**Hand-over after the customer visit: servo motor for machine axes**

The customer builds machines with fast indexing axes and needs a flange-mounted 750 W AC servo motor. It has a built-in absolute encoder and no brake. Each motor drives a screw, pulley or reducer. They would take 50,000 a year.

**Duty**
- 2.4 Nm continuous at 3,000 rpm, 7.2 Nm peak, top speed 6,000 rpm.
- Rotor inertia no more than 0.75 × 10⁻⁴ kg m², for quick indexing.
- 392 N radial at the shaft tip and 147 N thrust. The bearings should last 20,000 hours at 3,000 rpm under both.
- Resolve 0.002° and keep the turn count with the machine switched off. The amplifier has a backup battery.

**Supply**
- Their amplifier runs on 200 V and gives up to 6 A continuous and 20 A peak.

**Machine interface**
- Standard 80 mm square flange: pilot 70 h7, 3 mm high, and four M6 socket screws on a 90 mm circle, put in from behind.
- Shaft 19 h6, reaching 40 mm from the mounting face, with a 6 × 6 × 25 key and an M5 end thread.
- At most 130 mm behind the mounting face and 60 mm above the shaft axis, cables unplugged. Otherwise it stays within the flange's square.
- At most 3.3 kg, because some motors ride on moving slides.

**Cables**
- Both existing cables plug in from the same side, and each plug is held by two M2 screws.
- Power: four blades, 2 × 0.8 mm, at 3.4 mm pitch. Earth must make first and break last.
- Encoder: nine 0.6 mm square pins, 3 × 3, at 2 mm pitch.

**Surroundings**
- Air up to 40 °C, with the motor on an aluminium plate about 300 mm square and 12 mm thick.
- Coolant splash: IP65 with the plugs fitted, except where the shaft comes out.

**Design reasoning**

## Loads that set the frame

**1. Work the shaft load back to the bearings.** I place the bearing centres 7 and 84.5 mm behind the mounting face. The 392 N at the tip then acts 47 mm ahead of the front bearing.
- Front: 392 × 124.5 / 77.5 = 630 N.
- Rear: 392 × 47 / 77.5 = 238 N.

**2. Make the rotor long and slim.** For a given torque, inertia rises with the square of the diameter.
- With a 36 mm stator bore and a 46.2 mm stack, the magnet section is roughly a solid 34.6 mm cylinder: π/32 × 7,700 × 0.0462 × 0.0346⁴ = 0.50 × 10⁻⁴ kg m². That leaves room for the shaft and encoder.
- A 44 mm bore would shorten the stack to 31 mm, but this section alone would reach 0.75 × 10⁻⁴, the whole allowance.
- The air-gap shear is moderate: 2.4 / (2π × 0.018² × 0.0462) = 26 kPa.

## A winding between the amplifier's volts and amps

**3. Twelve teeth, ten poles, one coil per tooth.** Coils round single teeth have short ends, which saves length. The core is one ring, wound by needle. Separate teeth would take more wire, but would put joints in the magnetic path. A 2.2 mm lane between coils passes a 1.8 mm needle.

**4. Use 68 turns of 0.6 mm wire.** I estimate 191 V between lines at 6,000 rpm and 5.0 A at 2.4 Nm.
- The 79 turns that fit would give 191 × 79 / 68 = 222 V, above the supply.
- Fewer than 57 turns would need over 6 A.
- Each phase is two parallel pairs of coils, so a wire carries 2.5 A, or 8.8 A/mm².

**5. Bond ten magnets on milled flats.** The flats set the pole pitch. At 6,000 rpm each 10.7 g magnet pulls with 0.0107 × 628² × 0.0154 = 65 N, or 0.16 MPa on its 8.6 × 46.2 mm seat. A glass wrap backs up the adhesive and leaves a 0.5 mm air gap.

## A moulded body, with heat led forward

**6. Mould the body over the stator.** A 1.3 mm bakelite skin leaves a core 77 mm across flats, with 4.3 mm of iron behind its thinnest slots. A metal housing with 3 mm walls would leave 2.6 mm, less than the 2.8 mm that half a tooth needs. Metal would carry heat better, so the core gets its own path out.

**7. Seat the core on a cup of the front flange.** The A380 flange rises round the front coil ends to meet the core, and four M4 studs clamp the two together. Heat flows along the core into the machine plate. Copper loss is 3 × 5² × 0.51 Ω × 1.35 hot = 52 W.

**8. Cut back the body's corners.** The walls stand 6.1 mm from the bolt axes, so a 10 mm M6 head goes in from behind.

## A front bearing too big for the stator bore

**9. Load the front bearing from the front.** A 20 × 32 × 7 bearing would pass the 36 mm bore, but with about 4.0 kN rating it lasts (4.0 / 0.63)³ = 256 million turns, only 1,400 h. I take a 6204, 47 mm outside, in a seat that opens forward. A 1.2 mm steel retainer clamps its outer ring, which stands 0.2 mm proud. The narrowest bearing takes 0.12 of that and the two turned faces 0.04, so 0.04 mm of nip remains.

**10. Let the rear bearing float.** A 6202 slides under a wave washer of about 50 N, so the shaft can grow. A greased O-ring in the seat centres it and stops creep.

**11. Make the shaft of C45.** Bending reaches 24 MPa at the 19.4 mm undercut at the rear end of the front journal, and 23 MPa at the 19 mm ring groove. Tripled for the notches, that is still far below the steel's fatigue strength of about 250 MPa.

## Position sensing, plugs and seals

**12. Read the disc from one side.** A reflective 18-bit sensor needs nothing in front of the disc, where the bracket stands. A transmissive one needs parts on both sides. The 1.8 mm gap also absorbs shaft growth: 85 mm × 11.5 × 10⁻⁶ × 60 K = 0.06 mm. A small magnet and battery-fed latches count turns.

**13. Keep the lead away from the rotor.** The hub's screw is sunk and the board has no centre hole. Seven wires run in a loop to a latched plug, long enough to connect with the cover lifted off.

**14. Take earth straight to metal.** The earth blade stands 1 mm above the other three. It is one piece with an eye, screwed through the core into the flange. The phases go through a ring board to the coils.

**15. Seal each joint by its shape.** The power receptacle is moulded in. An O-ring closes the bracket joint, a flat gasket the cover and a round-cord ring the encoder receptacle. All three are squeezed from 1.5 to 1.15 mm.

## Making 50,000 a year

- **Flange and bracket:** die-cast A380 with draft, and about 0.5 mm stock where bearings and joints are turned.
- **Laminations:** stamped from 0.35 mm M270-35A, then welded in four grooves.
- **Casing:** bakelite moulded over the stator. Side cores form the flats, and the rear register is bored afterwards, true to the stator.
- **Insulators, receptacles, cover:** injection-moulded PBT-GF30. The optics carrier is PPS-GF40.
- **Contacts and retainer:** stamped from brass, bronze and DC01 strip.
- **Studs:** cold-headed C10C with tapped heads, which take the bracket screws.
- **Shaft:** turned, milled, then ground on its seats. The 6061 encoder hub is turned.
- **Bought:** bearings, magnets, wire, O-rings, key, screws, sensor, code disc.

## Assembly and service

1. Weld the stack, fit insulators and liners, wind, and tie off on the terminal pins.
2. Clamp the stator on the flange with a mandrel through bore and bearing seat.
3. Solder and stake the connection board, fit the earth screw, mould the casing and bore its register.
4. Bond, wrap, magnetise and balance the rotor, then push its rear bearing into the bracket.
5. Fit front bearing and retainer, bring in rotor and bracket from behind, then fit shaft ring and key.
6. Centre the code disc on its turning hub, fit the encoder and calibrate it.
7. Plug in the lead and close the cover.

Four screws open the encoder for service. The stator cannot be taken out of its casing, so a burnt winding means a new front half.

## Check against the brief

- **Torque:** to be tested. Estimates are 5.0 A at 2.4 Nm and 16.7 A at 7.2 Nm.
- **750 W:** 2.4 × 314 = 754 W, subject to the same test.
- **6,000 rpm:** to be tested. 191 V leaves little voltage for torque at top speed. How much torque remains must be worked out from the winding's inductance; if too little, the turns come down toward 57, in thicker wire and with the overload trip raised to match.
- **Inertia:** estimated at 0.64 × 10⁻⁴ kg m², to be tested.
- **Shaft loads:** shaft met at 3 × 24 = 72 MPa, against about 250 MPa. Castings and casing to be load-tested.
- **Bearing life:** fatigue life met. The front bearing sees 0.56 × 630 + 2 × (147 + 50) = 747 N; at 12.8 kN rating that gives 28,000 h, where 20,000 h are asked. The rear 6202, rated about 7.7 kN, carries only 238 N radially and about 50 N axially, and lasts far longer. Grease life when hot is to be tested.
- **Position:** resolution met, 360 / 2¹⁸ = 0.0014°, finer than 0.002°. Turn counting on the battery is to be tested.
- **Flange, shaft and plug interfaces:** met as specified, except along the shaft. Earth makes first. The 19 mm diameter runs only 35.5 of the 40 mm from the tip, where the shaft steps up to 20 mm. The customer must be asked whether any hub needs the last 4.5 mm; if so, the shaft's front end must be redrawn.
- **Size:** met. 114 of 130 mm behind the face, and 52.1 of 60 mm above the axis with transport caps on. The rest stays within the 80 mm square.
- **Mass:** met at 2.9 kg, with 3.3 kg allowed.
- **IP65:** to be tested. The shaft passage is unsealed.
- **40 °C air:** to be tested. With about 65 W lost, I estimate 109 °C in the winding and 97 °C at the rear bracket. That assumes a casing grade of 0.9 W/m K, still to be specified, and is close to the nitrile seals' 100 °C. If the bracket runs hotter, they must change to FKM. The temperature limits of the encoder's chip and plug, just behind it, are to be checked before release. To hold these temperatures, the amplifier's overload trip must be set to 5.0 A, although it can give 6 A.

design.py (build123d, millimetres) builds the pieces and their assembly, and ends with product, the parts list, where each made piece names the folder of its shop programs. Its other words: bodies: what moves as one, the first standing still; joins: how the copies of a body hold; joints: a tree, each at 0 in the pose drawn; flexible: thin and springy; cables: drawn only; order: each copy with the way it comes from, and how far; show: about six seconds of the product at work; stands: false if it is held, hung or bolted down; mounted: what a wall, door or bench holds; part_of: the larger machine; carries: the load of its use; yearly: how many are made in a year; spec: the ratings, loads, sizes and flows of such a product; drives: what moves each axis; tools: tool points with their payload; tolerances: datums, sizes and fits that matter, by piece. Part 1 of 2:

FILE: design.py
"""750 W AC servo motor with an 80 mm flange: 12 teeth, 10 poles, absolute encoder, no brake."""

import math
from functools import cache

from build123d import *


# Pieces are built with Z along the motor axis, toward the rear, and Y up. Names that end in _Z are measured from the mounting face.

# Mounting face: standard 80 frame, pilot 70 h7, four M6 socket screws on a 90 circle, with bare heads or small ISO 7092 washers
FLANGE, FLANGE_R, EAR_T, FLANGE_T, EAR_ROOT_R = 80, 7.5, 8, 11, 0.9
BOLT_CIRCLE, BOLT_HOLE = 90, 6.6
PILOT_D, PILOT_H = 70, 3
AXIS_HEIGHT = FLANGE / 2

# Outline shared by flange step, casing, bracket and cover
BODY, RELIEF, RELIEF_R, EDGE_R = 79.6, 25.7, 5.5, 0.6
CASING_L, BRACKET_T, COVER_L = 71, 8.5, 23.5
BRACKET_Z = FLANGE_T + CASING_L
COVER_Z = BRACKET_Z + BRACKET_T
SCREW_FAR, SCREW_NEAR = 35.4, 21.2  # each corner has one bracket screw and one cover screw, in a pinwheel
DRAFT, FINE_DRAFT, CAST_DRAFT, CORE_DRAFT = 1, 0.6, 1.5, 3
STOCK, LEAD_IN, PRESS, SLIP, MOULD_PLAY = 0.5, 0.5, 0.01, 0.02, 0.2
EDGE_BREAK = 0.3  # at the holes in the mounting face
ROOT_R, CREASE_R = 1, 1.2  # where a moulded wall meets its floor, and where it meets the next wall

# Bearings (bore, outside, width, inner ring) and their keepers
FRONT_BEARING, FRONT_BEARING_Z = (20, 47, 14, 28.6), 0  # 6204, clearance C3, located
REAR_BEARING, REAR_BEARING_Z = (15, 35, 11, 21.4), 79  # 6202, clearance C3, floating
FRONT_SEAT_D = FRONT_BEARING[1] - PRESS  # M7
FRONT_BALLS_Z = FRONT_BEARING_Z + FRONT_BEARING[2] / 2
BALL_SHARE = 0.3  # ball diameter over outside less bore
# The front outer ring stands proud of its recess by the nip, so that the retainer clamps even the narrowest ring, warm or cold
RETAINER_OD, RETAINER_ID, RETAINER_T, RETAINER_NIP, RETAINER_SCREW_R = 63, 41, 1.2, 0.2, 28
NIP_FACE_BAND = 0.02  # either way, on the recess's floor and on the seat's shoulder
RECESS_D, RECESS_Z = RETAINER_OD + 2 * MOULD_PLAY, FRONT_BEARING_Z + RETAINER_NIP
SHAFT_RING_T, SHAFT_GROOVE_D, SHAFT_GROOVE_W = 1.2, 19, 1.3  # DIN 471, 20
WAVE_OD, WAVE_ID, WAVE_T, WAVE_GAP, WAVE_PRELOAD, WAVES = 34, 28, 0.4, 1.5, 0.2, 3

# Inside of the flange
FRONT_BOSS_D, FRONT_BOSS_TOP_D, FRONT_BOSS_Z, SHOULDER_D = 56, 49, 15.8, 40
FLANGE_WALL, FLANGE_RIBS, FLANGE_RIB_T, RIB_T, POCKET_R, POCKET_FLOOR_R = 4, 4, 6, 4, 1.5, 0.8
# A cup rises round the front end turns: it seats the core, and takes the core's heat to the mounting face
CUP_DRAFT = 2.5
LOBE_WALL, LOBE_POCKET_H = 2.3, 10  # the four lobes that have no stud are cored out from the face
# Tapped holes: thread, drill, thread depth, drill depth
RETAINER_TAP, EARTH_TAP = (3, 2.5, 5.7, 7), (3, 2.5, 8.3, 9.6)
STUD_HOLE, STUD_HOLE_L, STUD_CORE_D, STUD_CORE_L = 4.3, 11, 3, 8.5  # cored from both ends, and tapped through below the cup

# Stator core
TEETH, FIRST_TOOTH = 12, 15
LAMINATION_T, LAMINATIONS, STACK_Z = 0.35, 132, 23.5
STACK_L = LAMINATIONS * LAMINATION_T
STACK_END_Z = STACK_Z + STACK_L
SKIN, CORE_CORNER_R, BORE_D = 1.3, 2, 36
TOOTH_W, SHOE_R, YOKE_R, SLOT_MOUTH, SLOT_CORNER_R = 5.6, 19.3, 33, 2.5, 0.5
PEGS, PEG_R, PEG_D, PEG_L, PEG_GRIP, WELD_GROOVE_R = 6, 34.4, 1.5, 3, 0.08, 1
HALF_PITCH = 180 / TEETH
TOOTH_ANGLES = [FIRST_TOOTH + 2 * HALF_PITCH * k for k in range(TEETH)]

# Winding: 68 turns of 0.6 mm wire a tooth, where 79 have room; each phase is two pairs of coils in parallel, in star
LINER_T, COIL_GAP, WIRE_D = 0.25, 2.2, 0.6  # the gap between coils lets a 1.8 mm needle through
LINER_LAP, LINER_PLAY = 2, 0.3  # the liner runs on past each end of the core, into a rebate of the insulator
LINER_L = STACK_L + 2 * LINER_LAP
COIL_IN, COIL_OUT, COIL_WINDOW = SHOE_R + LINER_T, YOKE_R - LINER_T, TOOTH_W + 2 * LINER_T
SADDLE_R = 0.8
SADDLE_H = LINER_LAP + SADDLE_R
CHEEK_IN, CHEEK_H, INSULATOR_D, FRONT_WALL_H = 18.1, 4.5, 70.8, 7.5
GATE_FLAT_DEPTH = 0.6  # a flat on the front ring keeps what is left of its gate clear of the flange's cup
GATE_FLAT_Y = INSULATOR_D / 2 - GATE_FLAT_DEPTH  # behind a tooth that has no peg
RING_BOARD_Z, RING_BOARD_T, RING_BOARD_OD, RING_BOARD_ID, LEAD_Z = 78, 1.2, 73, 45, 79.8
RING_TAB, TAB_RAMP = (-17, -5.5, 30, 39.2), 27  # left, right, bottom, top; the ramp keeps live copper away from the plug's insert
# Each coil starts and ends with two turns round a terminal pin
TERMINAL_R, TERMINAL_SPAN, TERMINAL_D, TERMINAL_L, TERMINAL_GRIP, TERMINAL_HOLE = 34, 6, 1, 6, 0.04, 1.3
TIE_OFF_H, LEAD_L, LEAD_SLOPE = 2 * WIRE_D, 2.4, 33
REAR_WALL_H = RING_BOARD_Z - TIE_OFF_H - STACK_END_Z
STAKE_R, STAKE_POST_D, STAKE_D, STAKE_HOLE, STAKE_HEAD_D, STAKE_HEAD_H = 34.8, 2.6, 1.3, 1.6, 2.4, 0.6

# Casing bore and inserts
RESIN_BORE_D, REGISTER_D, REGISTER_L = BORE_D + 0.8, 42, 4.5
PLUG_INSERT, PLUG_INSERT_SINK = (2, 3, 3.2, 2.8), 0.6  # thread, outside, length, thread length
# Four tie studs clamp the core on the flange; the bracket's screws go into their blind heads, and so earth it.
# The heads end short of the casing's face, which leaves room for the scatter of the stack
STUD_D, STUD_L, STUD_THREAD_L, STUD_AF, STUD_SINK, STUD_SINK_D = 4, 64, 12, 6, 0.8, 5.5
STUD_HEAD_L, STUD_HEAD_TAP = BRACKET_Z - STUD_SINK - STACK_END_Z, (4, 3.3, 7, 8.3)

# Power connector
PAD_RIGHT, PAD_L, PAD_TOP = 1, 18.5, 43.3
POWER_X, POWER_Z, PLUG_SCREW_X, PLUG_SCREW_Z, PLUG_HOLE = -11.5, 72.3, 9.7, 6.2, 2.4
POWER_SHROUD, POWER_BASE_H, POWER_BASE_BACK, SHROUD_WALL = (15, 6.8, 5.3), 4, 1.6, 1  # shroud: wide, long, high
BLADES, BLADE_PITCH, BLADE_T, BLADE_W, BLADE_H = 4, 3.4, 0.8, 2, 4  # earth, U, V, W
BLADE_JOG, TAIL_Y, TAIL_W, TAIL_HOLE = 2.8, 37.5, 1.1, 1.5
BLADE_XS = [(k - (BLADES - 1) / 2) * BLADE_PITCH for k in range(BLADES)]

# The earth blade stands higher, to make first and break last; it is one piece with an eye that is screwed through the core to the flange
EARTH_BLADE_H, EARTH_BEND_R, EARTH_EYE_R, EARTH_EYE_CORNER_R, EARTH_EYE_HOLE = 5, 0.7, 3, 2, 3.2
EARTH_AT = (-SCREW_NEAR, SCREW_FAR)

# Shaft: output end 19 h6 with a DIN 6885 key 6 x 6 x 25 and an M5 end hole
SHAFT_D, SHAFT_OUT, KEY_W, KEY_L, KEY_DEPTH, KEY_SETBACK = 19, 40, 6, 25, 3.5, 5
KEY_SEAT_W, KEY_SEAT_L = KEY_W - 2 * PRESS, KEY_L + 0.2  # P9
SHAFT_STEP_Z = -PILOT_H - 1.5  # a hub that is pushed home stops here, clear of the pilot
FRONT_SHOULDER_D, COLLAR_D, COLLAR_T, REAR_SHOULDER_D = 26, 30, 1.5, 20
MAGNET_SEAT_D, MAGNET_SEAT_AF = 28.5, 27  # as turned, and across its ten flats
ENCODER_SEAT_D, SHAFT_END_Z = 10, 96
UNDERCUT_W, UNDERCUT_DEPTH = 1.3, 0.3
FRONT_TAP, REAR_TAP = (5, 4.2, 15, 19, 8), (4, 3.3, 9, 12, 6)  # thread, drill, thread depth, drill depth, centre cone

# Rotor
POLES, MAGNET_W, MAGNET_OD, BOND, WRAP_T = 10, 8.6, 34.6, 0.05, 0.2
PUTTY_ARC, PUTTY_T, PUTTY_L = 50, 1.5, 3

# Rear bracket inside its rim
SPIGOT_L, SHAFT_HOLE_D = 4, 14.6
DECK_D, DECK_H, REAR_BOSS_D, REAR_BOSS_H = 65, 2.5, 41, 1.5
BRACKET_POCKET_OD, BRACKET_POCKET_ID, BRACKET_POCKET_H, BRACKET_RIBS, BRACKET_BOSS_D = 62, 44, 7.5, 6, 6.5
ORING_ID, ORING_CORD, ORING_GROOVE_W, ORING_GROOVE_H = 70, 1.5, 2, 1.15  # the joint's ring lies in a groove of the casing
ORING_R = (ORING_ID + ORING_CORD) / 2
CREEP_RING_Z = REAR_BEARING_Z + REAR_BEARING[2] / 2  # a second O-ring, in the seat, centres the floating bearing and keeps it from creeping
M4_CLEAR, M3_CLEAR, M25_CLEAR = 4.5, 3.4, 2.9
DECK_Z = COVER_Z + DECK_H

# Encoder
ENCODER_HUB_Z, HUB_SLEEVE_D, HUB_SLEEVE_L, HUB_FLANGE_D, HUB_FLANGE_T, HUB_NOSE_D, HUB_L = 91, 13.6, 4.5, 22, 3, 14, 10.5
HUB_BORE_L, HUB_WEB_T, HUB_WELL_D = SHAFT_END_Z - ENCODER_HUB_Z, 1.5, 8  # the screw's head is sunk in the nose, so that the board shuts in all that turns
DISC_D, DISC_T, TRACK_R, OPTICAL_GAP = 38, 1.1, 16.5, 1.8
DISC_FLOAT = 0.1  # room to shift the disc in the wet glue until its track runs true to the hub's bore, within 0.003
COUNT_MAGNET_D, COUNT_MAGNET_T = 19, 1.5
SENSOR, SENSOR_H, SENSOR_ANGLE = 5, 0.9, 90
DISC_Z = ENCODER_HUB_Z + HUB_SLEEVE_L + HUB_FLANGE_T
BOARD_Z, BOARD_T, BOARD_D = DISC_Z + DISC_T + OPTICAL_GAP + SENSOR_H, 1.6, 56
CARRIER_D, CARRIER_T, CARRIER_WALL, CARRIER_BOSS_D = 62, 2, 1.8, 5.4
CARRIER_SCREW_R, CARRIER_SCREW_ANGLE, CLOCK_PEG_D, CLOCK_PEG_L = 27, 90, 2, 2
BOARD_SCREW_R, BOARD_SCREW_ANGLE, BOARD_SCREW_HOLE, TAPPING_PILOT, TAPPING_DEPTH = 24.5, 30, 2.4, 1.8, 6
BOARD_PEG_R, BOARD_PEG_D = (REAR_BOSS_D + CARRIER_WALL) / 2, 1.5
SOCKET_AT, SOCKET, WAYS, WAY_PITCH = (16, -9), (12, 4.1, 4.3), 7, 1.25  # JST GH, side entry
PLUG, PLUG_IN = (10, 5.7, 2.6), 3
# The lead's loop as (x, y, heading): long enough to reach the plug with the cover lifted off
LEAD_LOOP, LOOP_Z, LEAD_WIRE_D = [(16, 4, 90), (9, 11, 180), (-9, 11, 180), (-15, 17, 90), (-9, 23, 0), (2, 23, 0)], 109, 0.8

# Encoder cover
COVER_WALL, LUG_T, NOTCH_H, HOOD_T, SCALLOP_R, SCALLOP_ROOT_R, COVER_EDGE_R = 2, 4.5, 5, 3, 4.4, 0.8, 0.4
GASKET_T, GASKET_GAP, COVER_LIP, COVER_RIB_T = 1.5, 1.15, 1, 1.5
PLATFORM_W, PLATFORM_L, PLATFORM_TOP, PLATFORM_R = 27, 20.6, 42, 3
SIGNAL_X, SIGNAL_Z = 10.5, 103.6
SIGNAL_FLANGE, SIGNAL_FLANGE_R, SIGNAL_SINK, FLANGE_RECESS = (24.8, 17.4, 1.2), 2.5, 0.6, (6.5, 1, 0.4)
SIGNAL_SHROUD, SIGNAL_NECK, SIGNAL_SCREW_AT = (21.2, 12.6, 5.6), (6.4, 7.6, 3), (6.8, -2)
SIGNAL_INSERT_AT, INSERT_BOSS_D, INSERT_BOSS_H = (7.4, 3.1), 5.4, 3  # for the two screws of the mating plug
PIN_ROWS, PIN_PITCH, PIN_T, PIN_UP, PIN_DOWN, PIN_BARB = 3, 2, 0.6, 4.4, 6.5, (1.1, 1.5)
SIGNAL_Y, SIGNAL_POCKET_H = PLATFORM_TOP - SIGNAL_SINK, SIGNAL_SINK + GASKET_GAP
SIGNAL_BOSS_W, SEAT_FLOOR_T = 4.4, 1  # the floor lies between the receptacle's gasket and the notch of a bracket screw
SHUT_OFF_DRAFT = 3  # of the notches, where the mould's halves shut on each other

# Shipping caps
CAP_WALL, CAP_R, CAP_SHOULDER, CAP_GRIP = 1, 2.2, 1.6, 0.4
POWER_CAP_CROWN, SIGNAL_CAP_CROWN = 2.5, 1.3
CROWN_ROWS = [(0.8, 0.18), (0.6, 0.38), (0.42, 0.62), (0.28, 0.85), (0.14, 1)]  # share of the width, share of the crown's height

# Screws: thread, length, head diameter, head height, captive washers as (diameter, thickness)
BRACKET_SCREW = (4, 16, 7, 2.6, [(7, 1)])
COVER_SCREW = (3, 10, 5.5, 2, [(6, 0.5), (5.5, 0.7)])
HUB_SCREW, CARRIER_SCREW = (4, 10, 7, 2.6, [(7, 1)]), (2.5, 8, 4.5, 1.7, [(5, 0.5), (4.8, 0.6)])
EARTH_SCREW, TAPPING_SCREW = (3, 55, 5.5, 2, [(5.5, 0.7)]), (2.2, 6.5, 4.2, 1.8, [])
RETAINER_SCREW = (3, 6, 5.7, 1.65, 2)  # ISO 7380, with its key's size in place of washers

ON_FLOOR = (Align.CENTER, Align.CENTER, Align.MIN)
HANGING = (Align.CENTER, Align.CENTER, Align.MAX)
QUARTERS = (0, 90, 180, 270)


def tan(degrees):
    return math.tan(math.radians(degrees))


def turned(point, degrees):
    """A point in the plane, turned about the motor axis."""
    c, s = math.cos(math.radians(degrees)), math.sin(math.radians(degrees))
    return point[0] * c - point[1] * s, point[0] * s + point[1] * c


BRACKET_SCREWS = [turned((SCREW_NEAR, SCREW_FAR), a) for a in QUARTERS]
COVER_SCREWS = [turned((SCREW_FAR, SCREW_NEAR), a) for a in QUARTERS]
BOLT_HOLES = [turned((BOLT_CIRCLE / 2, 0), a + 45) for a in QUARTERS]
CARRIER_SCREWS = [turned((CARRIER_SCREW_R, 0), CARRIER_SCREW_ANGLE + 120 * k) for k in range(3)]
BOARD_SCREWS = [turned((BOARD_SCREW_R, 0), BOARD_SCREW_ANGLE + 120 * k) for k in range(3)]
BOARD_PEGS = [(BOARD_PEG_R, 0), (-BOARD_PEG_R, 0)]
CLOCK_PEG = (CARRIER_SCREW_R, 0)
PLUG_SCREWS = [(POWER_X + s * PLUG_SCREW_X, POWER_Z + s * PLUG_SCREW_Z) for s in (-1, 1)]
PINS = [((i - 1) * PIN_PITCH, (j - 1) * PIN_PITCH) for i in range(PIN_ROWS) for j in range(PIN_ROWS)]
RETAINER_SCREWS = [turned((RETAINER_SCREW_R, 0), a + 45) for a in QUARTERS]
WELD_GROOVES = [turned((BODY / 2 - SKIN, -(BODY / 2 - SKIN) * tan(FIRST_TOOTH)), a) for a in QUARTERS]  # each behind a tooth
TOOTH_TERMINALS = [(TERMINAL_R, s * TERMINAL_SPAN / 2) for s in (-1, 1)]
TERMINALS = [[turned(place, a) for place in TOOTH_TERMINALS] for a in TOOTH_ANGLES]
STAKES = [turned((STAKE_R, 0), a + HALF_PITCH) for a in TOOTH_ANGLES[1::2]]
BLADE_TAILS = [(POWER_X + x, TAIL_Y) for x in BLADE_XS[1:]]


def on_top(x, y, z):
    """A plane that looks up, at a place of the motor; its own Y points to the front."""
    return Plane((x, y, z), x_dir=(1, 0, 0), z_dir=(0, 1, 0))


def half_section(*points):
    """An outline of (radius, z) points, to revolve about Z."""
    with BuildSketch(Plane.XZ) as section:
        Polygon(*points, align=None)
    return section.sketch


def drafted(sketch, amount, angle):
    """A sketch extruded along Z, narrowing by the angle as it goes."""
    way = (0, 0, math.copysign(1, amount))
    with BuildPart() as prisms:
        for face in sketch.faces():
            with BuildPart() as prism:
                extrude(face, amount=abs(amount), dir=way)
                draft([f for f in prism.faces() if abs(f.normal_at().Z) < 0.1], Plane(face.center(), z_dir=way), angle)
    return prisms.part


def relief_corners(inset=0.0):
    """The room for a mounting bolt's head; its walls lean a little, so that the mould's side cores draw."""
    wall, far, lean = RELIEF - inset, RELIEF - inset + BODY, BODY * tan(FINE_DRAFT)
    return [(wall, wall), (far, wall - lean), (far, far), (wall - lean, far)]


def corner_relief(inset=0.0, z=0.0):
    with BuildSketch(Plane.XY.offset(z)) as relief:
        Polygon(*relief_corners(inset), align=None)
        fillet(relief.vertices().sort_by_distance((0, 0))[0], RELIEF_R + inset)
    return relief.sketch


def outline(inset=0.0, corner=EDGE_R, z=0.0):
    """The square body with a relief at each corner."""
    with BuildSketch(Plane.XY.offset(z)) as body:
        Rectangle(BODY - 2 * inset, BODY - 2 * inset)
        with PolarLocations(0, 4):
            add(corner_relief(inset), mode=Mode.SUBTRACT)
        fillet([v for v in body.vertices() if max(abs(v.X), abs(v.Y)) > BODY / 2 - inset - 0.01], corner)
    return body.sketch


def scallops(screws, grow=0.0, z=0.0):
    """The room round each of these screws, open to the flat and to the corner relief."""
    size = RELIEF - SCREW_NEAR + 3 * SCALLOP_R + 2 * grow
    with BuildSketch(Plane.XY.offset(z)) as rooms:
        with Locations([tuple(c + math.copysign(size / 2 - SCALLOP_R - grow, c) for c in screw) for screw in screws]):
            RectangleRounded(size, size, SCALLOP_R + grow)
    return rooms.sketch


def scalloped_outline(inset=0.0):
    """The cover's wall: the body outline less the room of all eight screws."""
    with BuildSketch() as wall:
        add(outline(inset))
        add(scallops(BRACKET_SCREWS, inset), mode=Mode.SUBTRACT)
        add(scallops(COVER_SCREWS, inset), mode=Mode.SUBTRACT)
    return wall.sketch


# ---------------------------------------------------------------- front flange

def cup_bore(z):
    """The radius inside the cup, which leads in the front insulator."""
    return INSULATOR_D / 2 + MOULD_PLAY + (z - STACK_Z) * tan(CUP_DRAFT)


@cache
def flange_pockets():
    """The pockets between the ribs on the flange's back, which the resin fills."""
    with BuildSketch(Plane.XY.offset(FLANGE_T)) as pockets:
        Circle(cup_bore(FLANGE_T) - STOCK)
        Circle(FRONT_BOSS_D / 2 + STOCK, mode=Mode.SUBTRACT)
        with PolarLocations(0, FLANGE_RIBS, 45):
            Rectangle(FLANGE, FLANGE_RIB_T, align=(Align.MIN, Align.CENTER), mode=Mode.SUBTRACT)
        fillet(pockets.vertices(), POCKET_R)
    with BuildPart() as rooms:
        add(drafted(pockets.sketch, FLANGE_WALL - FLANGE_T, CORE_DRAFT))
        fillet(rooms.edges().group_by(Axis.Z)[0], POCKET_FLOOR_R)
    return rooms.part


@cache
def lobe_pockets():
    """The pockets in the mounting face, between the pilot and the rim."""
    with BuildSketch(Plane.XY.offset(-STOCK)) as pocket:
        Rectangle(BODY / 2 - LOBE_WALL, RELIEF - LOBE_WALL, align=(Align.MIN, Align.MIN))
        Circle(PILOT_D / 2 + LOBE_WALL + STOCK, mode=Mode.SUBTRACT)
        fillet(pocket.vertices(), POCKET_R)
    with BuildPart() as room:
        add(drafted(pocket.sketch, LOBE_POCKET_H + STOCK, CORE_DRAFT))
        fillet(room.edges().group_by(Axis.Z)[-1], POCKET_FLOOR_R)
    with BuildPart() as rooms:
        with PolarLocations(0, 4):
            add(room.part)
    return rooms.part


def flange_back(top):
    """What stands on the flange's back: the cup, up to this height, and the bearing's boss."""
    with BuildPart() as back:
        add(drafted(outline(SKIN, CORE_CORNER_R, FLANGE_T), top - FLANGE_T, DRAFT))
        revolve(half_section((0, FLANGE_T), (cup_bore(FLANGE_T), FLANGE_T), (cup_bore(top), top), (0, top)), Axis.Z, mode=Mode.SUBTRACT)
        revolve(half_section((0, FLANGE_T), (FRONT_BOSS_D / 2, FLANGE_T), (FRONT_BOSS_TOP_D / 2, FRONT_BOSS_Z), (0, FRONT_BOSS_Z)), Axis.Z)
    return back.part


@cache
def flange_casting():
    """The flange as die-cast, with stock on face, pilot, recess, seat and cup."""
    seat_r, shoulder_z = FRONT_SEAT_D / 2, FRONT_BEARING_Z + FRONT_BEARING[2]
    front, back = -PILOT_H - STOCK, STACK_Z + STOCK
    with BuildPart() as ear_room:
        add(drafted(corner_relief(z=FLANGE_T), EAR_T - FLANGE_T, CORE_DRAFT))
        fillet(ear_room.edges().group_by(Axis.Z)[0].sort_by_distance((0, 0, EAR_T))[:3], EAR_ROOT_R)
    with BuildPart() as casting:
        with BuildSketch(Plane.XY.offset(-STOCK)):
            RectangleRounded(FLANGE, FLANGE, FLANGE_R)
        extrude(amount=FLANGE_T + STOCK, taper=DRAFT)
        with PolarLocations(0, 4):
            add(ear_room.part, mode=Mode.SUBTRACT)
        with BuildSketch(Plane.XY.offset(-STOCK)):
            Circle(PILOT_D / 2 + STOCK)
        extrude(amount=-PILOT_H, taper=CORE_DRAFT)
        add(flange_back(back))
        add([flange_pockets(), lobe_pockets()], mode=Mode.SUBTRACT)
        revolve(half_section((0, front), (RECESS_D / 2 - STOCK / 2, front), (RECESS_D / 2 - STOCK, -STOCK), (seat_r - STOCK / 2, -STOCK), (seat_r - 1.5 * STOCK, shoulder_z - STOCK),
                             (SHOULDER_D / 2 - STOCK, shoulder_z - STOCK), (SHOULDER_D / 2 - 1.5 * STOCK, FRONT_BOSS_Z), (0, FRONT_BOSS_Z)), Axis.Z, mode=Mode.SUBTRACT)
        with BuildSketch(Plane.XY.offset(EAR_T)):
            with Locations(BOLT_HOLES):
                Circle(BOLT_HOLE / 2 - STOCK / 2)
        extrude(amount=-EAR_T - STOCK, taper=CAST_DRAFT, mode=Mode.SUBTRACT)
        with BuildSketch(Plane.XY.offset(back)):
            with Locations(BRACKET_SCREWS):
                Circle(STUD_HOLE / 2 - STOCK / 2)
        extrude(amount=-STUD_HOLE_L, taper=CAST_DRAFT, mode=Mode.SUBTRACT)
        with BuildSketch(Plane.XY.offset(-STOCK)):
            with Locations(BRACKET_SCREWS):
                Circle(STUD_CORE_D / 2)
        extrude(amount=STUD_CORE_L + STOCK, taper=CAST_DRAFT, mode=Mode.SUBTRACT)
    return casting.part


def blind_hole(d, depth, point=118):
    """Half section of a drilled hole that goes down from z = 0."""
    return half_section((0, 0), (d / 2, 0), (d / 2, -depth), (0, -depth - d / 2 / tan(point / 2)))


def tapped_hole(size):
    """A blind tapped hole, from z = 0 down."""
    thread, drill, thread_depth, drill_depth = size
    with BuildPart() as hole:
        revolve(blind_hole(drill, drill_depth), Axis.Z)
        Cylinder(thread / 2, thread_depth, align=HANGING)
    return hole.part


@cache
def make_front_flange():
    seat_r, shoulder_z = FRONT_SEAT_D / 2, FRONT_BEARING_Z + FRONT_BEARING[2]
    with BuildPart() as stud_hole:
        Cylinder(STUD_D / 2, STACK_Z, align=HANGING)
        revolve(blind_hole(STUD_HOLE, STUD_HOLE_L), Axis.Z)
    with BuildPart() as flange:
        add(flange_casting())
        # Face, pilot, the retainer's recess and the bearing seat, turned in one chucking
        revolve(half_section((0, -2 * PILOT_H), (FLANGE, -2 * PILOT_H), (FLANGE, 0), (PILOT_D / 2, 0), (PILOT_D / 2, LEAD_IN - PILOT_H), (PILOT_D / 2 - LEAD_IN, -PILOT_H),
                             (RECESS_D / 2 + LEAD_IN, -PILOT_H), (RECESS_D / 2, LEAD_IN - PILOT_H), (RECESS_D / 2, RECESS_Z), (seat_r + LEAD_IN, RECESS_Z), (seat_r, RECESS_Z + LEAD_IN),
                             (seat_r, shoulder_z), (SHOULDER_D / 2, shoulder_z), (SHOULDER_D / 2, STACK_Z), (0, STACK_Z)), Axis.Z, mode=Mode.SUBTRACT)
        # The core's seat
        split(bisect_by=Plane.XY.offset(STACK_Z), keep=Keep.BOTTOM)
        with Locations(BOLT_HOLES):
            Cylinder(BOLT_HOLE / 2, EAR_T, align=ON_FLOOR, mode=Mode.SUBTRACT)
        with Locations([(x, y, STACK_Z) for x, y in BRACKET_SCREWS]):
            add(stud_hole.part, mode=Mode.SUBTRACT)
        with Locations((*EARTH_AT, STACK_Z)):
            add(tapped_hole(EARTH_TAP), mode=Mode.SUBTRACT)
        with Locations([Pos(x, y, RECESS_Z) * Rot(180, 0, 0) for x, y in RETAINER_SCREWS]):
            add(tapped_hole(RETAINER_TAP), mode=Mode.SUBTRACT)
        # The holes in the mounting face are countersunk
        for places, d in ((BOLT_HOLES, BOLT_HOLE), (BRACKET_SCREWS, STUD_D)):
            with Locations(places):
                Cone(d / 2 + EDGE_BREAK, 0, d / 2 + EDGE_BREAK, align=ON_FLOOR, mode=Mode.SUBTRACT)
    return flange.part


@cache
def make_bearing_retainer():
    with BuildPart() as retainer:
        with BuildSketch():
            Circle(RETAINER_OD / 2)
            Circle(RETAINER_ID / 2, mode=Mode.SUBTRACT)
            with Locations(RETAINER_SCREWS):
                Circle(M3_CLEAR / 2, mode=Mode.SUBTRACT)
        extrude(amount=RETAINER_T)
    return retainer.part


# ---------------------------------------------------------------- stator

def slot_corners(inset=0.0):
    """Corners of the slot that lies along X, from one shoe's lip round to the other's."""
    shoe, yoke, flank = SHOE_R + inset, YOKE_R - inset, TOOTH_W / 2 + inset
    lip = shoe * tan(HALF_PITCH) - SLOT_MOUTH / 2 / math.cos(math.radians(HALF_PITCH))
    side = [turned(p, -HALF_PITCH) for p in ((shoe, lip), (shoe, flank), (yoke, flank), (yoke, yoke * tan(HALF_PITCH)))]
    return side + [(x, -y) for x, y in side[-2::-1]]


def core_outline():
    """The core's rim, with four weld grooves."""
    with BuildSketch() as rim:
        add(outline(SKIN, CORE_CORNER_R))
        with Locations(WELD_GROOVES):
            Circle(WELD_GROOVE_R, mode=Mode.SUBTRACT)
    return rim.sketch


def slot_outline():
    corners = slot_corners()
    with BuildSketch() as slot:
        Polygon((BORE_D / 2 - 1, -SLOT_MOUTH / 2), *corners, (BORE_D / 2 - 1, SLOT_MOUTH / 2), align=None)
        fillet([v for v in slot.vertices() if any(math.dist((v.X, v.Y), c) < 0.01 for c in corners[1:-1])], SLOT_CORNER_R)
    return slot.sketch


@cache
def make_lamination():
    with BuildPart() as lamination:
        with BuildSketch():
            add(core_outline())
            Circle(BORE_D / 2, mode=Mode.SUBTRACT)
            with PolarLocations(0, TEETH, FIRST_TOOTH + HALF_PITCH):
                add(slot_outline(), mode=Mode.SUBTRACT)
            with PolarLocations(PEG_R, PEGS, FIRST_TOOTH):
                Circle(PEG_D / 2, mode=Mode.SUBTRACT)
            for places, d in ((BRACKET_SCREWS, STUD_HOLE), ([EARTH_AT], M3_CLEAR)):
                with Locations(places):
                    Circle(d / 2, mode=Mode.SUBTRACT)
        extrude(amount=LAMINATION_T)
    return lamination.part


@cache
def make_slot_liner():
    outer, inner = slot_corners(), slot_corners(LINER_T)
    inner[0] = tuple(o + n for o, n in zip(outer[0], turned((LINER_T, 0), -HALF_PITCH)))
    inner[-1] = (inner[0][0], -inner[0][1])
    with BuildPart() as liner:
        with BuildSketch() as film:
            Polygon(*outer, *inner[::-1], align=None)
            for creases, radius in ((outer[1:-1], SLOT_CORNER_R), (inner[1:-1], SLOT_CORNER_R - LINER_T)):
                fillet([v for v in film.vertices() if any(math.dist((v.X, v.Y), c) < 0.01 for c in creases)], radius)
        extrude(amount=LINER_L)
    return liner.part


def coil_walls(diameter, height, outer_draft, draft):
    """What holds the end turns, with a tooth along X: a wall round them all, and a cheek on each shoe."""
    cheek = [(r, r * tan(HALF_PITCH) - SLOT_MOUTH / 2 / math.cos(math.radians(HALF_PITCH))) for r in (CHEEK_IN, COIL_IN)]
    with BuildSketch() as cheeks:
        with PolarLocations(0, TEETH):
            Polygon(*[(x, -y) for x, y in cheek], *cheek[::-1], align=None)
    with BuildPart() as walls:
        revolve(half_section((0, 0), (diameter / 2, 0), (diameter / 2 - height * tan(outer_draft), height), (0, height)), Axis.Z)
        with BuildSketch(Plane.XY.offset(height)):
            RegularPolygon(COIL_OUT + height * tan(draft), TEETH, major_radius=False, rotation=HALF_PITCH)
        extrude(amount=-height, taper=draft, mode=Mode.SUBTRACT)
        extrude(cheeks.sketch, amount=CHEEK_H, taper=draft)
    return walls.part


@cache
def liner_rebates():
    """The core's slots, carried on into an insulator."""
    with BuildPart() as rebates:
        with BuildSketch():
            with PolarLocations(0, TEETH, HALF_PITCH):
                add(slot_outline())
        extrude(amount=LINER_LAP + LINER_PLAY)
    return rebates.part


def insulator(height, outer_draft):
    """The ring on an end of the core: walls, a saddle for the wire on each tooth, and pegs that are pressed into the core."""
    with BuildPart() as saddle:
        with Locations((SHOE_R, 0)):
            Box(YOKE_R - SHOE_R, TOOTH_W, SADDLE_H, align=(Align.MIN, Align.CENTER, Align.MIN))
        fillet(saddle.edges().filter_by(Axis.X).group_by(Axis.Z)[-1], SADDLE_R)
    with BuildPart() as end_ring:
        add(coil_walls(INSULATOR_D, height, outer_draft, FINE_DRAFT))
        add(liner_rebates(), mode=Mode.SUBTRACT)
        with PolarLocations(0, TEETH):
            add(saddle.part)
        with PolarLocations(PEG_R, PEGS):
            Cylinder((PEG_D + PEG_GRIP) / 2, PEG_L, align=HANGING)
        chamfer(end_ring.edges().group_by(Axis.Z)[0], 0.3)
    return end_ring.part


@cache
def make_front_insulator():
    with BuildPart() as end_ring:
        add(insulator(FRONT_WALL_H, CUP_DRAFT))
        split(bisect_by=Plane((0, GATE_FLAT_Y, 0), z_dir=(0, 1, tan(CUP_DRAFT))), keep=Keep.BOTTOM)
    return end_ring.part


def board_posts(stake_length):
    """The posts under the connection board, each with its stake."""
    height = RING_BOARD_Z - STACK_END_Z
    with BuildPart() as posts:
        with BuildSketch():
            with Locations([turned(place, -FIRST_TOOTH) for place in STAKES]):
                Circle(STAKE_POST_D / 2)
        extrude(amount=height, taper=FINE_DRAFT)
        with Locations([(*turned(place, -FIRST_TOOTH), height) for place in STAKES]):
            Cylinder(STAKE_D / 2, stake_length, align=ON_FLOOR)
    return posts.part


def rear_insulator(stake_length):
    """The rear ring as moulded, with the board's posts and the holes of the terminal pins."""
    with BuildPart() as end_ring:
        add(board_posts(stake_length))
        add(liner_rebates(), mode=Mode.SUBTRACT)
        add(insulator(REAR_WALL_H, DRAFT))
        with Locations([(*turned(place, -FIRST_TOOTH), LEAD_Z - TERMINAL_L - STACK_END_Z) for pair in TERMINALS for place in pair]):
            Cylinder((TERMINAL_D - TERMINAL_GRIP) / 2, TERMINAL_L, align=ON_FLOOR, mode=Mode.SUBTRACT)
    return end_ring.part


@cache
def make_rear_insulator():
    with BuildPart() as end_ring:
        add(rear_insulator(RING_BOARD_T))
        with Locations([(*turned(place, -FIRST_TOOTH), RING_BOARD_Z + RING_BOARD_T - STACK_END_Z) for place in STAKES]):
            Cylinder(STAKE_HEAD_D / 2, STAKE_HEAD_H, align=ON_FLOOR)  # heads, as heat-staked
    return end_ring.part


@cache
def make_terminal_pin():
    with BuildPart() as pin:
        Cylinder(TERMINAL_D / 2, TERMINAL_L, align=HANGING)
        chamfer(pin.edges().filter_by(GeomType.CIRCLE), 0.3)
    return pin.part


def coil_layer(radius, build=None):
    """The outline of a coil at this distance from the axis."""
    if build is None:
        build = radius * tan(HALF_PITCH) - COIL_GAP / 2 / math.cos(math.radians(HALF_PITCH)) - COIL_WINDOW / 2
    with BuildSketch(Plane.YZ.offset(radius)) as layer:
        with Locations((0, STACK_L / 2)):
            RectangleRounded(COIL_WINDOW + 2 * build, STACK_L + 2 * SADDLE_H + 2 * build, SADDLE_R + build)
    return layer.sketch


@cache
def coil_body():
    """A coil with its two ends tied off, solid."""
    # The turns are drawn as the one body that they fill
    tie_z = STACK_L + REAR_WALL_H
    with BuildPart() as body:
        extrude(coil_layer(COIL_OUT), amount=COIL_IN - COIL_OUT)
        draft([f for f in body.faces() if abs(f.normal_at().X) < 0.1], Plane.YZ.offset(COIL_OUT), -HALF_PITCH)
        with Locations([(x, y, tie_z) for x, y in TOOTH_TERMINALS]):
            Cylinder(TERMINAL_D / 2 + WIRE_D, TIE_OFF_H, align=ON_FLOOR)
        with Locations([Pos(x - TERMINAL_D / 2, y, tie_z + 0.7 * TIE_OFF_H) * Rot(0, 90 - LEAD_SLOPE, 0) for x, y in TOOTH_TERMINALS]):
            Cylinder(WIRE_D / 2, LEAD_L, align=HANGING)
    return body.part


@cache
def make_coil():
    with BuildPart() as coil:
        add(coil_body())
        extrude(coil_layer(COIL_IN, 0), amount=COIL_OUT - COIL_IN, mode=Mode.SUBTRACT)
        chamfer([e for f in coil.faces().filter_by(Axis.X) for w in f.inner_wires() for e in w.edges()], LINER_T)
        with Locations([(x, y, STACK_L + REAR_WALL_H) for x, y in TOOTH_TERMINALS]):
            Cylinder(TERMINAL_D / 2 + BOND, TIE_OFF_H, align=ON_FLOOR, mode=Mode.SUBTRACT)
    return coil.part


def ring_board_outline():
    left, right, bottom, top = RING_TAB
    with BuildSketch() as board:
        Circle(RING_BOARD_OD / 2)
        Polygon((left, bottom), (right + (top - bottom) / tan(TAB_RAMP), bottom), (right, top), (left, top), align=None)
        fillet([v for v in board.vertices() if v.Y > bottom], 1.5)
        Circle(RING_BOARD_ID / 2, mode=Mode.SUBTRACT)
    return board.sketch


@cache
def make_connection_board():
    with BuildPart() as board:
        with BuildSketch():
            add(ring_board_outline())
            for places, d in (([p for pair in TERMINALS for p in pair], TERMINAL_HOLE), (STAKES, STAKE_HOLE), (BLADE_TAILS, TAIL_HOLE)):
                with Locations(places):
                    Circle(d / 2, mode=Mode.SUBTRACT)
        extrude(amount=RING_BOARD_T)
    return board.part


def rounded_polygon(corners):
    """An outline through (x, y, corner radius) points."""
    with BuildSketch() as shape:
        Polygon(*[c[:2] for c in corners], align=None)
        for x, y, radius in corners:
            if radius:
                fillet(shape.vertices().sort_by_distance((x, y))[0], radius)
    return shape.sketch


def blade_corners():
    """A power contact in its flat: X toward the rear, Y up from the pad's top."""
    half, run, tail, end = BLADE_W / 2, -POWER_BASE_H / 2, TAIL_Y - PAD_TOP, LEAD_Z - POWER_Z
    root = [(-half, run - half), (BLADE_JOG - half, run - half), (BLADE_JOG - half, tail - TAIL_W / 2), (end, tail - TAIL_W / 2), (end, tail + TAIL_W / 2),
            (BLADE_JOG + half, tail + TAIL_W / 2), (BLADE_JOG + half, run + half), (half, run + half)]
    return [(x, y, BLADE_T / 2) for x, y in root] + [(half, BLADE_H, BLADE_T), (-half, BLADE_H, BLADE_T)]


@cache
def make_power_contact():
    with BuildPart() as blade:
        extrude(rounded_polygon(blade_corners()), amount=BLADE_T, dir=(0, 0, 1))
    return blade.part


# In the earth contact's frame: the face that bears on the core, the start of the bend, and the eye's middle and edges
EYE_X, EYE_Y, EYE_Z = STACK_END_Z - POWER_Z, EARTH_AT[1] - PAD_TOP, POWER_X + BLADE_XS[0] + BLADE_T / 2 - EARTH_AT[0]
EYE_BEND_X, EYE_TOP, EYE_BOTTOM = EYE_X + BLADE_T + EARTH_BEND_R, -POWER_BASE_H, EYE_Y - EARTH_EYE_R


def earth_blade_corners():
    """The earth contact as far as its bend, laid out as a power contact."""
    half, run = BLADE_W / 2, -POWER_BASE_H / 2
    root = [(-half, run - half), (BLADE_JOG - half, run - half), (BLADE_JOG - half, EYE_TOP)]
    web = [(half, EYE_BOTTOM), (BLADE_JOG + half, EYE_TOP - BLADE_W), (BLADE_JOG + half, run + half), (half, run + half)]
    return [*[(x, y, BLADE_T / 2) for x, y in root], (EYE_BEND_X, EYE_TOP, 0), (EYE_BEND_X, EYE_BOTTOM, 0), *[(x, y, BLADE_T / 2) for x, y in web],
            (half, EARTH_BLADE_H, BLADE_T), (-half, EARTH_BLADE_H, BLADE_T)]


@cache
def make_earth_contact():
    end = EYE_Z + EARTH_EYE_R
    with BuildPart() as contact:
        with BuildSketch(Plane.XZ.offset(-EYE_TOP)) as side:
            Polygon((EYE_X, 0), (0, 0), (0, BLADE_T), (EYE_X + BLADE_T, BLADE_T), (EYE_X + BLADE_T, end), (EYE_X, end), align=None)
            fillet(side.vertices().sort_by_distance((EYE_X, 0))[0], EARTH_BEND_R + BLADE_T)
            fillet(side.vertices().sort_by_distance((EYE_X + BLADE_T, BLADE_T))[0], EARTH_BEND_R)
        extrude(amount=EYE_TOP - EYE_BOTTOM, dir=(0, -1, 0))
        fillet(contact.edges().filter_by(Axis.X).group_by(Axis.Z)[-1], EARTH_EYE_CORNER_R)
        with Locations(Plane((EYE_X, EYE_Y, EYE_Z), z_dir=(1, 0, 0))):
            Cylinder(EARTH_EYE_HOLE / 2, BLADE_T, align=ON_FLOOR, mode=Mode.SUBTRACT)
        extrude(rounded_polygon(earth_blade_corners()), amount=BLADE_T, dir=(0, 0, 1))
    return contact.part


EARTH_BLADE_PLACE, *BLADE_PLACES = [Location(Plane((x + BLADE_T / 2, 0, 0), x_dir=(0, -1, 0), z_dir=(-1, 0, 0))) for x in BLADE_XS]


def power_contacts():
    """All four, as they stand in the receptacle."""
    return [EARTH_BLADE_PLACE * make_earth_contact(), *[place * make_power_contact() for place in BLADE_PLACES]]


def shroud(size, z=0.0):
    """The collar that a plug goes into, with a key rib on its front wall."""
    wide, long, high = size
    with BuildPart() as collar:
        with BuildSketch(Plane.XY.offset(z)):
            RectangleRounded(wide, long, CAP_R - CAP_WALL)
        extrude(amount=high, taper=FINE_DRAFT)
        with BuildSketch(Plane.XY.offset(z + high)):
            RectangleRounded(wide - 2 * SHROUD_WALL, long - 2 * SHROUD_WALL, LEAD_IN)
            with Locations((0, long / 2 - SHROUD_WALL)):
                Rectangle(SHROUD_WALL, 1.5 * SHROUD_WALL, mode=Mode.SUBTRACT)
        extrude(amount=-high, taper=FINE_DRAFT, mode=Mode.SUBTRACT)
    return collar.part


@cache
def power_base():
    """The receptacle's foot, which widens downward so that the resin locks it in."""
    wide, long, _ = POWER_SHROUD
    with BuildPart() as base:
        with BuildSketch(Plane.XY.offset(-POWER_BASE_H)):
            with Locations((0, -POWER_BASE_BACK / 2)):
                RectangleRounded(wide + 1, long + POWER_BASE_BACK + 1, CAP_R - CAP_WALL + LEAD_IN)
        extrude(amount=POWER_BASE_H, taper=2 * CORE_DRAFT)
    return base.part


@cache
def make_power_receptacle():
    with BuildPart() as receptacle:
        add(power_base())
        add(shroud(POWER_SHROUD))
        add(power_contacts(), mode=Mode.SUBTRACT)
    return receptacle.part


def thread_insert(size):
    """A blind, knurled brass insert with a waist, from z = 0 down."""
    thread, outside, length, depth = size
    r, waist = outside / 2, outside / 2 - 0.25
    with BuildPart() as insert:
        revolve(half_section((thread / 2, 0), (r, 0), (r, -0.4 * length), (waist, -0.4 * length), (waist, -0.6 * length), (r, -0.6 * length), (r, -length), (0, -length),
                             (0, -depth), (thread / 2, -depth)), Axis.Z)
    return insert.part


@cache
def stud_head():
    with BuildPart() as head:
        with BuildSketch():
            RegularPolygon(STUD_AF / 2, 6, major_radius=False)
        extrude(amount=STUD_HEAD_L)
    return head.part


@cache
def make_tie_stud():
    """Its head bears on z = 0."""
    with BuildPart() as stud:
        add(stud_head())
        Cylinder(STUD_D / 2, STUD_L, align=HANGING)
        chamfer(stud.edges().sort_by(Axis.Z)[0], LEAD_IN)
        with Locations((0, 0, STUD_HEAD_L)):
            add(tapped_hole(STUD_HEAD_TAP), mode=Mode.SUBTRACT)
    return stud.part


@cache
def make_plug_insert():
    return thread_insert(PLUG_INSERT)


POWER_PLACE = Location(on_top(POWER_X, PAD_TOP, POWER_Z))
EARTH_SCREW_PLACE = Pos(*EARTH_AT, STACK_END_Z + BLADE_T)
STUD_PLACES = [Pos(x, y, STACK_END_Z) for x, y in BRACKET_SCREWS]
FRONT_RING_PLACE, REAR_RING_PLACE = Pos(0, 0, STACK_Z) * Rot(0, 0, FIRST_TOOTH) * Rot(180, 0, 0), Pos(0, 0, STACK_END_Z) * Rot(0, 0, FIRST_TOOTH)
PLUG_INSERT_PLACES = [Location(on_top(x, PAD_TOP - PLUG_INSERT_SINK, z)) for x, z in PLUG_SCREWS]


@cache
def wound_stator():
    """Core, liners, insulators, coils, connection board and contacts as the one solid that the resin flows round."""
    with BuildSketch() as channels:
        with PolarLocations(0, TEETH, FIRST_TOOTH + HALF_PITCH):
            Rectangle(BODY / 2, COIL_GAP, align=(Align.MIN, Align.CENTER))
            Rectangle(slot_corners()[0][0], SLOT_MOUTH, align=(Align.MIN, Align.CENTER))
        RegularPolygon(COIL_OUT, TEETH, major_radius=False, rotation=FIRST_TOOTH + HALF_PITCH, mode=Mode.INTERSECT)
    with BuildPart() as stator:
        with BuildSketch(Plane.XY.offset(STACK_Z)):
            add(core_outline())
            Circle(BORE_D / 2, mode=Mode.SUBTRACT)
            add(channels.sketch, mode=Mode.SUBTRACT)
        extrude(amount=STACK_L)
        with Locations(FRONT_RING_PLACE):
            add(coil_walls(2 * cup_bore(STACK_Z), FRONT_WALL_H, CUP_DRAFT, 0))
        with Locations(REAR_RING_PLACE):
            add(coil_walls(INSULATOR_D, REAR_WALL_H, DRAFT, 0))
            add(board_posts(RING_BOARD_T))
        with Locations([Pos(0, 0, STACK_Z) * Rot(0, 0, a) for a in TOOTH_ANGLES]):
            add(coil_body())
        with BuildSketch(Plane.XY.offset(RING_BOARD_Z)):
            add(ring_board_outline())
        extrude(amount=RING_BOARD_T)
        for places, d, height in ((STAKES, STAKE_HEAD_D, STAKE_HEAD_H), ([p for pair in TERMINALS for p in pair], TERMINAL_D, LEAD_Z - RING_BOARD_Z - RING_BOARD_T)):
            with Locations([(x, y, RING_BOARD_Z + RING_BOARD_T) for x, y in places]):
                Cylinder(d / 2, height, align=ON_FLOOR)
        with Locations(POWER_PLACE):
            add(power_base())
            add(power_contacts())
        with Locations((*EARTH_AT, STACK_END_Z)):
            Cylinder(EARTH_SCREW[2] / 2, BLADE_T + EARTH_SCREW[4][0][1] + EARTH_SCREW[3], align=ON_FLOOR)
    return stator.part


@cache
def casing_outside():
    """The body with the power pad, solid."""
    lean = tan(FINE_DRAFT)
    with BuildPart() as body:
        extrude(outline(z=FLANGE_T), amount=CASING_L)
        with BuildSketch(Plane.XY.offset(BRACKET_Z - PAD_L)):
            foot = BODY / 2 - 2 * EDGE_R
            Polygon((-RELIEF + (foot - RELIEF) * lean, foot), (PAD_RIGHT, foot), (PAD_RIGHT - (PAD_TOP - foot) * lean, PAD_TOP), (-RELIEF + (PAD_TOP - RELIEF) * lean, PAD_TOP), align=None)
        extrude(amount=PAD_L)
        fillet(body.edges().group_by(Axis.Y)[-1].filter_by(lambda e: e.center().Z < BRACKET_Z - 1), COVER_EDGE_R)
    return body.part


def mandrel_section(stock=0.0):
    """The casing's bore: drafted from the middle of the stack to both ends, with the register of the rear bracket."""
    middle, step, r, register = STACK_Z + STACK_L / 2, BRACKET_Z - REGISTER_L, RESIN_BORE_D / 2, (REGISTER_D + SLIP) / 2 - stock
    shoulder_z = FRONT_BEARING_Z + FRONT_BEARING[2]
    mouth = [(register + REGISTER_L * tan(DRAFT), BRACKET_Z)] if stock else [(register, BRACKET_Z - LEAD_IN), (register + LEAD_IN, BRACKET_Z)]
    return half_section((0, 0), (FRONT_SEAT_D / 2, 0), (FRONT_SEAT_D / 2, shoulder_z), (SHOULDER_D / 2, shoulder_z), (SHOULDER_D / 2, FRONT_BOSS_Z),
                        (r + (middle - FRONT_BOSS_Z) * tan(FINE_DRAFT), FRONT_BOSS_Z), (r, middle), (r + (step - middle) * tan(FINE_DRAFT), step), (register, step), *mouth, (0, BRACKET_Z))


def joint_groove():
    """The groove of the O-ring, in the casing's rear face."""
    with BuildPart() as groove:
        with Locations((0, 0, BRACKET_Z - ORING_GROOVE_H)):
            add(ring(2 * ORING_R + ORING_GROOVE_W, 2 * ORING_R - ORING_GROOVE_W, ORING_GROOVE_H))
    return groove.part

@cache
def make_stator_casing():
    with BuildPart() as casing:
        add(casing_outside())
        add(flange_pockets())
        revolve(mandrel_section(), Axis.Z, mode=Mode.SUBTRACT)
        add(flange_back(STACK_Z), mode=Mode.SUBTRACT)
        add(wound_stator(), mode=Mode.SUBTRACT)
        add(joint_groove(), mode=Mode.SUBTRACT)
        with Locations(STUD_PLACES):
            add(stud_head(), mode=Mode.SUBTRACT)
        with Locations([(x, y, BRACKET_Z) for x, y in BRACKET_SCREWS]):
            Cylinder(STUD_SINK_D / 2, STUD_SINK, align=HANGING, mode=Mode.SUBTRACT)
        with Locations(PLUG_INSERT_PLACES):
            add(make_plug_insert(), mode=Mode.SUBTRACT)
            Cylinder(PLUG_INSERT[0] / 2, PLUG_INSERT[3], align=HANGING, mode=Mode.SUBTRACT)
            Cylinder(PLUG_HOLE / 2, PLUG_INSERT_SINK, align=ON_FLOOR, mode=Mode.SUBTRACT)
    return casing.part


# ---------------------------------------------------------------- rotor

FRONT_JOURNAL_D, REAR_JOURNAL_D = FRONT_BEARING[0] + PRESS, REAR_BEARING[0] + PRESS  # k5 and m5
FRONT_SHOULDER_Z, REAR_JOURNAL_END_Z = FRONT_BEARING_Z + FRONT_BEARING[2], REAR_BEARING_Z + REAR_BEARING[2]
KEY_Z = KEY_SETBACK + KEY_L / 2 - SHAFT_OUT
# (diameter, from, to) of each step, from the output end
SHAFT_STEPS = [(SHAFT_D - PRESS, -SHAFT_OUT, SHAFT_STEP_Z), (FRONT_JOURNAL_D, SHAFT_STEP_Z, FRONT_SHOULDER_Z), (FRONT_SHOULDER_D, FRONT_SHOULDER_Z, STACK_Z - COLLAR_T),
               (COLLAR_D, STACK_Z - COLLAR_T, STACK_Z), (MAGNET_SEAT_D, STACK_Z, STACK_END_Z), (REAR_SHOULDER_D, STACK_END_Z, REAR_BEARING_Z),
               (REAR_JOURNAL_D, REAR_BEARING_Z, REAR_JOURNAL_END_Z), (ENCODER_SEAT_D - PRESS, REAR_JOURNAL_END_Z, SHAFT_END_Z)]
# (root diameter, from, to): the retaining ring's groove, and the grinding undercuts
SHAFT_GROOVES = [(SHAFT_GROOVE_D, FRONT_BEARING_Z - SHAFT_GROOVE_W, FRONT_BEARING_Z), (FRONT_BEARING[0] - 2 * UNDERCUT_DEPTH, FRONT_SHOULDER_Z - UNDERCUT_W, FRONT_SHOULDER_Z),
                 (REAR_BEARING[0] - 2 * UNDERCUT_DEPTH, REAR_BEARING_Z, REAR_BEARING_Z + UNDERCUT_W), (ENCODER_SEAT_D - 2 * UNDERCUT_DEPTH, REAR_JOURNAL_END_Z, REAR_JOURNAL_END_Z + UNDERCUT_W)]


def shaft_contour(steps=SHAFT_STEPS):
    """(radius, z) along the shaft, with a chamfer on each outer corner; a low step is all chamfer."""
    points, radii = [], [0, *(d / 2 for d, _, _ in steps), 0]
    for (_, start, end), before, r, after in zip(steps, radii, radii[1:], radii[2:]):
        for z, way, neighbour in ((start, 1, before), (end, -1, after)):
            if r - neighbour > 1.4 * LEAD_IN:
                points += [(r - LEAD_IN, z), (r, z + way * LEAD_IN)][::way]
            else:
                points.append((r, z + way * LEAD_IN * (r > neighbour)))
    return points


def end_hole(size):
    """A tapped centre hole with a 60 degree cone, from z = 0 down."""
    thread, drill, thread_depth, drill_depth, cone = size
    with BuildPart() as hole:
        revolve(blind_hole(drill, drill_depth), Axis.Z)
        revolve(half_section((0, 0), (cone / 2, 0), (thread / 2, -(cone - thread) / 2 / tan(30)), (thread / 2, -thread_depth), (0, -thread_depth)), Axis.Z)
    return hole.part


@cache
def make_shaft():
    with BuildPart() as shaft:
        revolve(half_section((0, -SHAFT_OUT), *shaft_contour(), (0, SHAFT_END_Z)), Axis.Z)
        for root, start, end in SHAFT_GROOVES:
            revolve(half_section((root / 2, start), (root / 2 + 1, start), (root / 2 + 1, end), (root / 2, end)), Axis.Z, mode=Mode.SUBTRACT)
        # A flat for each magnet sets the pitch of the poles
        with BuildSketch(Plane.XY.offset(STACK_Z)):
            Circle(COLLAR_D / 2 + 1)
            RegularPolygon(MAGNET_SEAT_AF / 2, POLES, major_radius=False, rotation=180 / POLES, mode=Mode.SUBTRACT)
        extrude(amount=STACK_L, mode=Mode.SUBTRACT)
        with BuildSketch(on_top(0, SHAFT_D / 2 - KEY_DEPTH, KEY_Z)):
            SlotOverall(KEY_SEAT_L, KEY_SEAT_W, rotation=90)
        extrude(amount=KEY_DEPTH, mode=Mode.SUBTRACT)
        with Locations(Pos(0, 0, -SHAFT_OUT) * Rot(180, 0, 0)):
            add(end_hole(FRONT_TAP), mode=Mode.SUBTRACT)
        with Locations((0, 0, SHAFT_END_Z)):
            add(end_hole(REAR_TAP), mode=Mode.SUBTRACT)
    return shaft.part


@cache
def make_key():
    with BuildPart() as key:
        with BuildSketch():
            SlotOverall(KEY_L, KEY_W, rotation=90)
        extrude(amount=KEY_W)
        chamfer(key.edges().filter_by(Plane.XY), 0.3)
    return key.part


def ring(outside, inside, height, arc=360):
    with BuildPart() as part:
        revolve(half_section((inside / 2, 0), (outside / 2, 0), (outside / 2, height), (inside / 2, height)), Axis.Z, arc)
    return part.part


@cache
def make_magnet():
    """Flat underneath and round on top."""
    with BuildPart() as magnet:
        with BuildSketch():
            with Locations((MAGNET_SEAT_AF / 2 + BOND, 0)):
                Rectangle(MAGNET_W, MAGNET_W, align=(Align.MIN, Align.CENTER))
            Circle(MAGNET_OD / 2, mode=Mode.INTERSECT)
        extrude(amount=STACK_L)
    return magnet.part


@cache
def make_magnet_wrap():
    return ring(MAGNET_OD + 2 * WRAP_T, MAGNET_OD, STACK_L)


@cache
def make_front_putty():
    return ring(FRONT_SHOULDER_D + 2 * PUTTY_T, FRONT_SHOULDER_D, PUTTY_L, PUTTY_ARC)


@cache
def make_rear_putty():
    return ring(REAR_SHOULDER_D + 2 * PUTTY_T, REAR_SHOULDER_D, PUTTY_L, PUTTY_ARC)


def ball_track(size, play=0.0):
    """The room that the balls sweep."""
    bore, outside, width, _ = size
    with BuildPart() as track:
        with Locations((0, 0, width / 2)):
            Torus((bore + outside) / 4, BALL_SHARE * (outside - bore) / 2 + play)
    return track.part


def inner_ring(size):
    bore, _, width, inner = size
    with BuildPart() as race:
        add(ring(inner, bore, width))
        chamfer(race.edges().filter_by(GeomType.CIRCLE).group_by(SortBy.RADIUS)[0], LEAD_IN)
        add(ball_track(size, SLIP), mode=Mode.SUBTRACT)
    return race.part


def outer_ring(size):
    """The outer ring with the balls and both shields as one."""
    _, outside, width, inner = size
    shield_r, shield = outside / 2 - (outside - inner) / 6, 0.3
    with BuildPart() as race:
        revolve(half_section((inner / 2 + shield, shield), (shield_r, shield), (shield_r, 0), (outside / 2, 0), (outside / 2, width), (shield_r, width), (shield_r, width - shield),
                             (inner / 2 + shield, width - shield)), Axis.Z)
        chamfer(race.edges().filter_by(GeomType.CIRCLE).group_by(SortBy.RADIUS)[-1], LEAD_IN)
        add(ball_track(size))
    return race.part


@cache
def make_front_inner_ring():
    return inner_ring(FRONT_BEARING)


@cache
def make_front_outer_ring():
    return outer_ring(FRONT_BEARING)


@cache
def make_rear_inner_ring():
    return inner_ring(REAR_BEARING)


@cache
def make_rear_outer_ring():
    return outer_ring(REAR_BEARING)


@cache
def make_shaft_ring():
    with BuildPart() as clip:
        with BuildSketch():
            with Locations((0, -0.6)):
                Circle(SHAFT_GROOVE_D / 2 + 2)
            with Locations([turned((0, SHAFT_GROOVE_D / 2 + 2), a) for a in (-14, 14)]):
                Circle(2.1)
                Circle(1, mode=Mode.SUBTRACT)
            Circle(SHAFT_GROOVE_D / 2, mode=Mode.SUBTRACT)
            with Locations((0, SHAFT_GROOVE_D / 2)):
                Rectangle(1.8, SHAFT_GROOVE_D / 2, mode=Mode.SUBTRACT)
        extrude(amount=SHAFT_RING_T)
    return clip.part


@cache
def make_wave_washer():
    # It stands 2.4 high when free and presses with about 50 N; drawn only a little higher than its gap
    swing, steps = (WAVE_GAP + WAVE_PRELOAD - WAVE_T) / 2, 12 * WAVES
    rims = [Edge.make_spline([Vector(*turned((d / 2, 0), 360 * k / steps), swing * (1 + math.cos(2 * math.pi * WAVES * k / steps))) for k in range(steps)], periodic=True)
            for d in (WAVE_ID, WAVE_OD)]
    with BuildPart() as washer:
        add(Solid.extrude(Face.make_surface_from_curves(*rims), (0, 0, WAVE_T)))
    return washer.part


# ---------------------------------------------------------------- rear bracket, z = 0 on its front face

REAR_SEAT_D, REAR_SEAT_FLOOR = REAR_BEARING[1] + SLIP / 2, REAR_JOURNAL_END_Z + WAVE_GAP - BRACKET_Z  # H6
CREEP_GROOVE_D, CREEP_GROOVE_Z = REAR_BEARING[1] + 2 * 0.8 * ORING_CORD, CREEP_RING_Z - ORING_GROOVE_W / 2 - BRACKET_Z
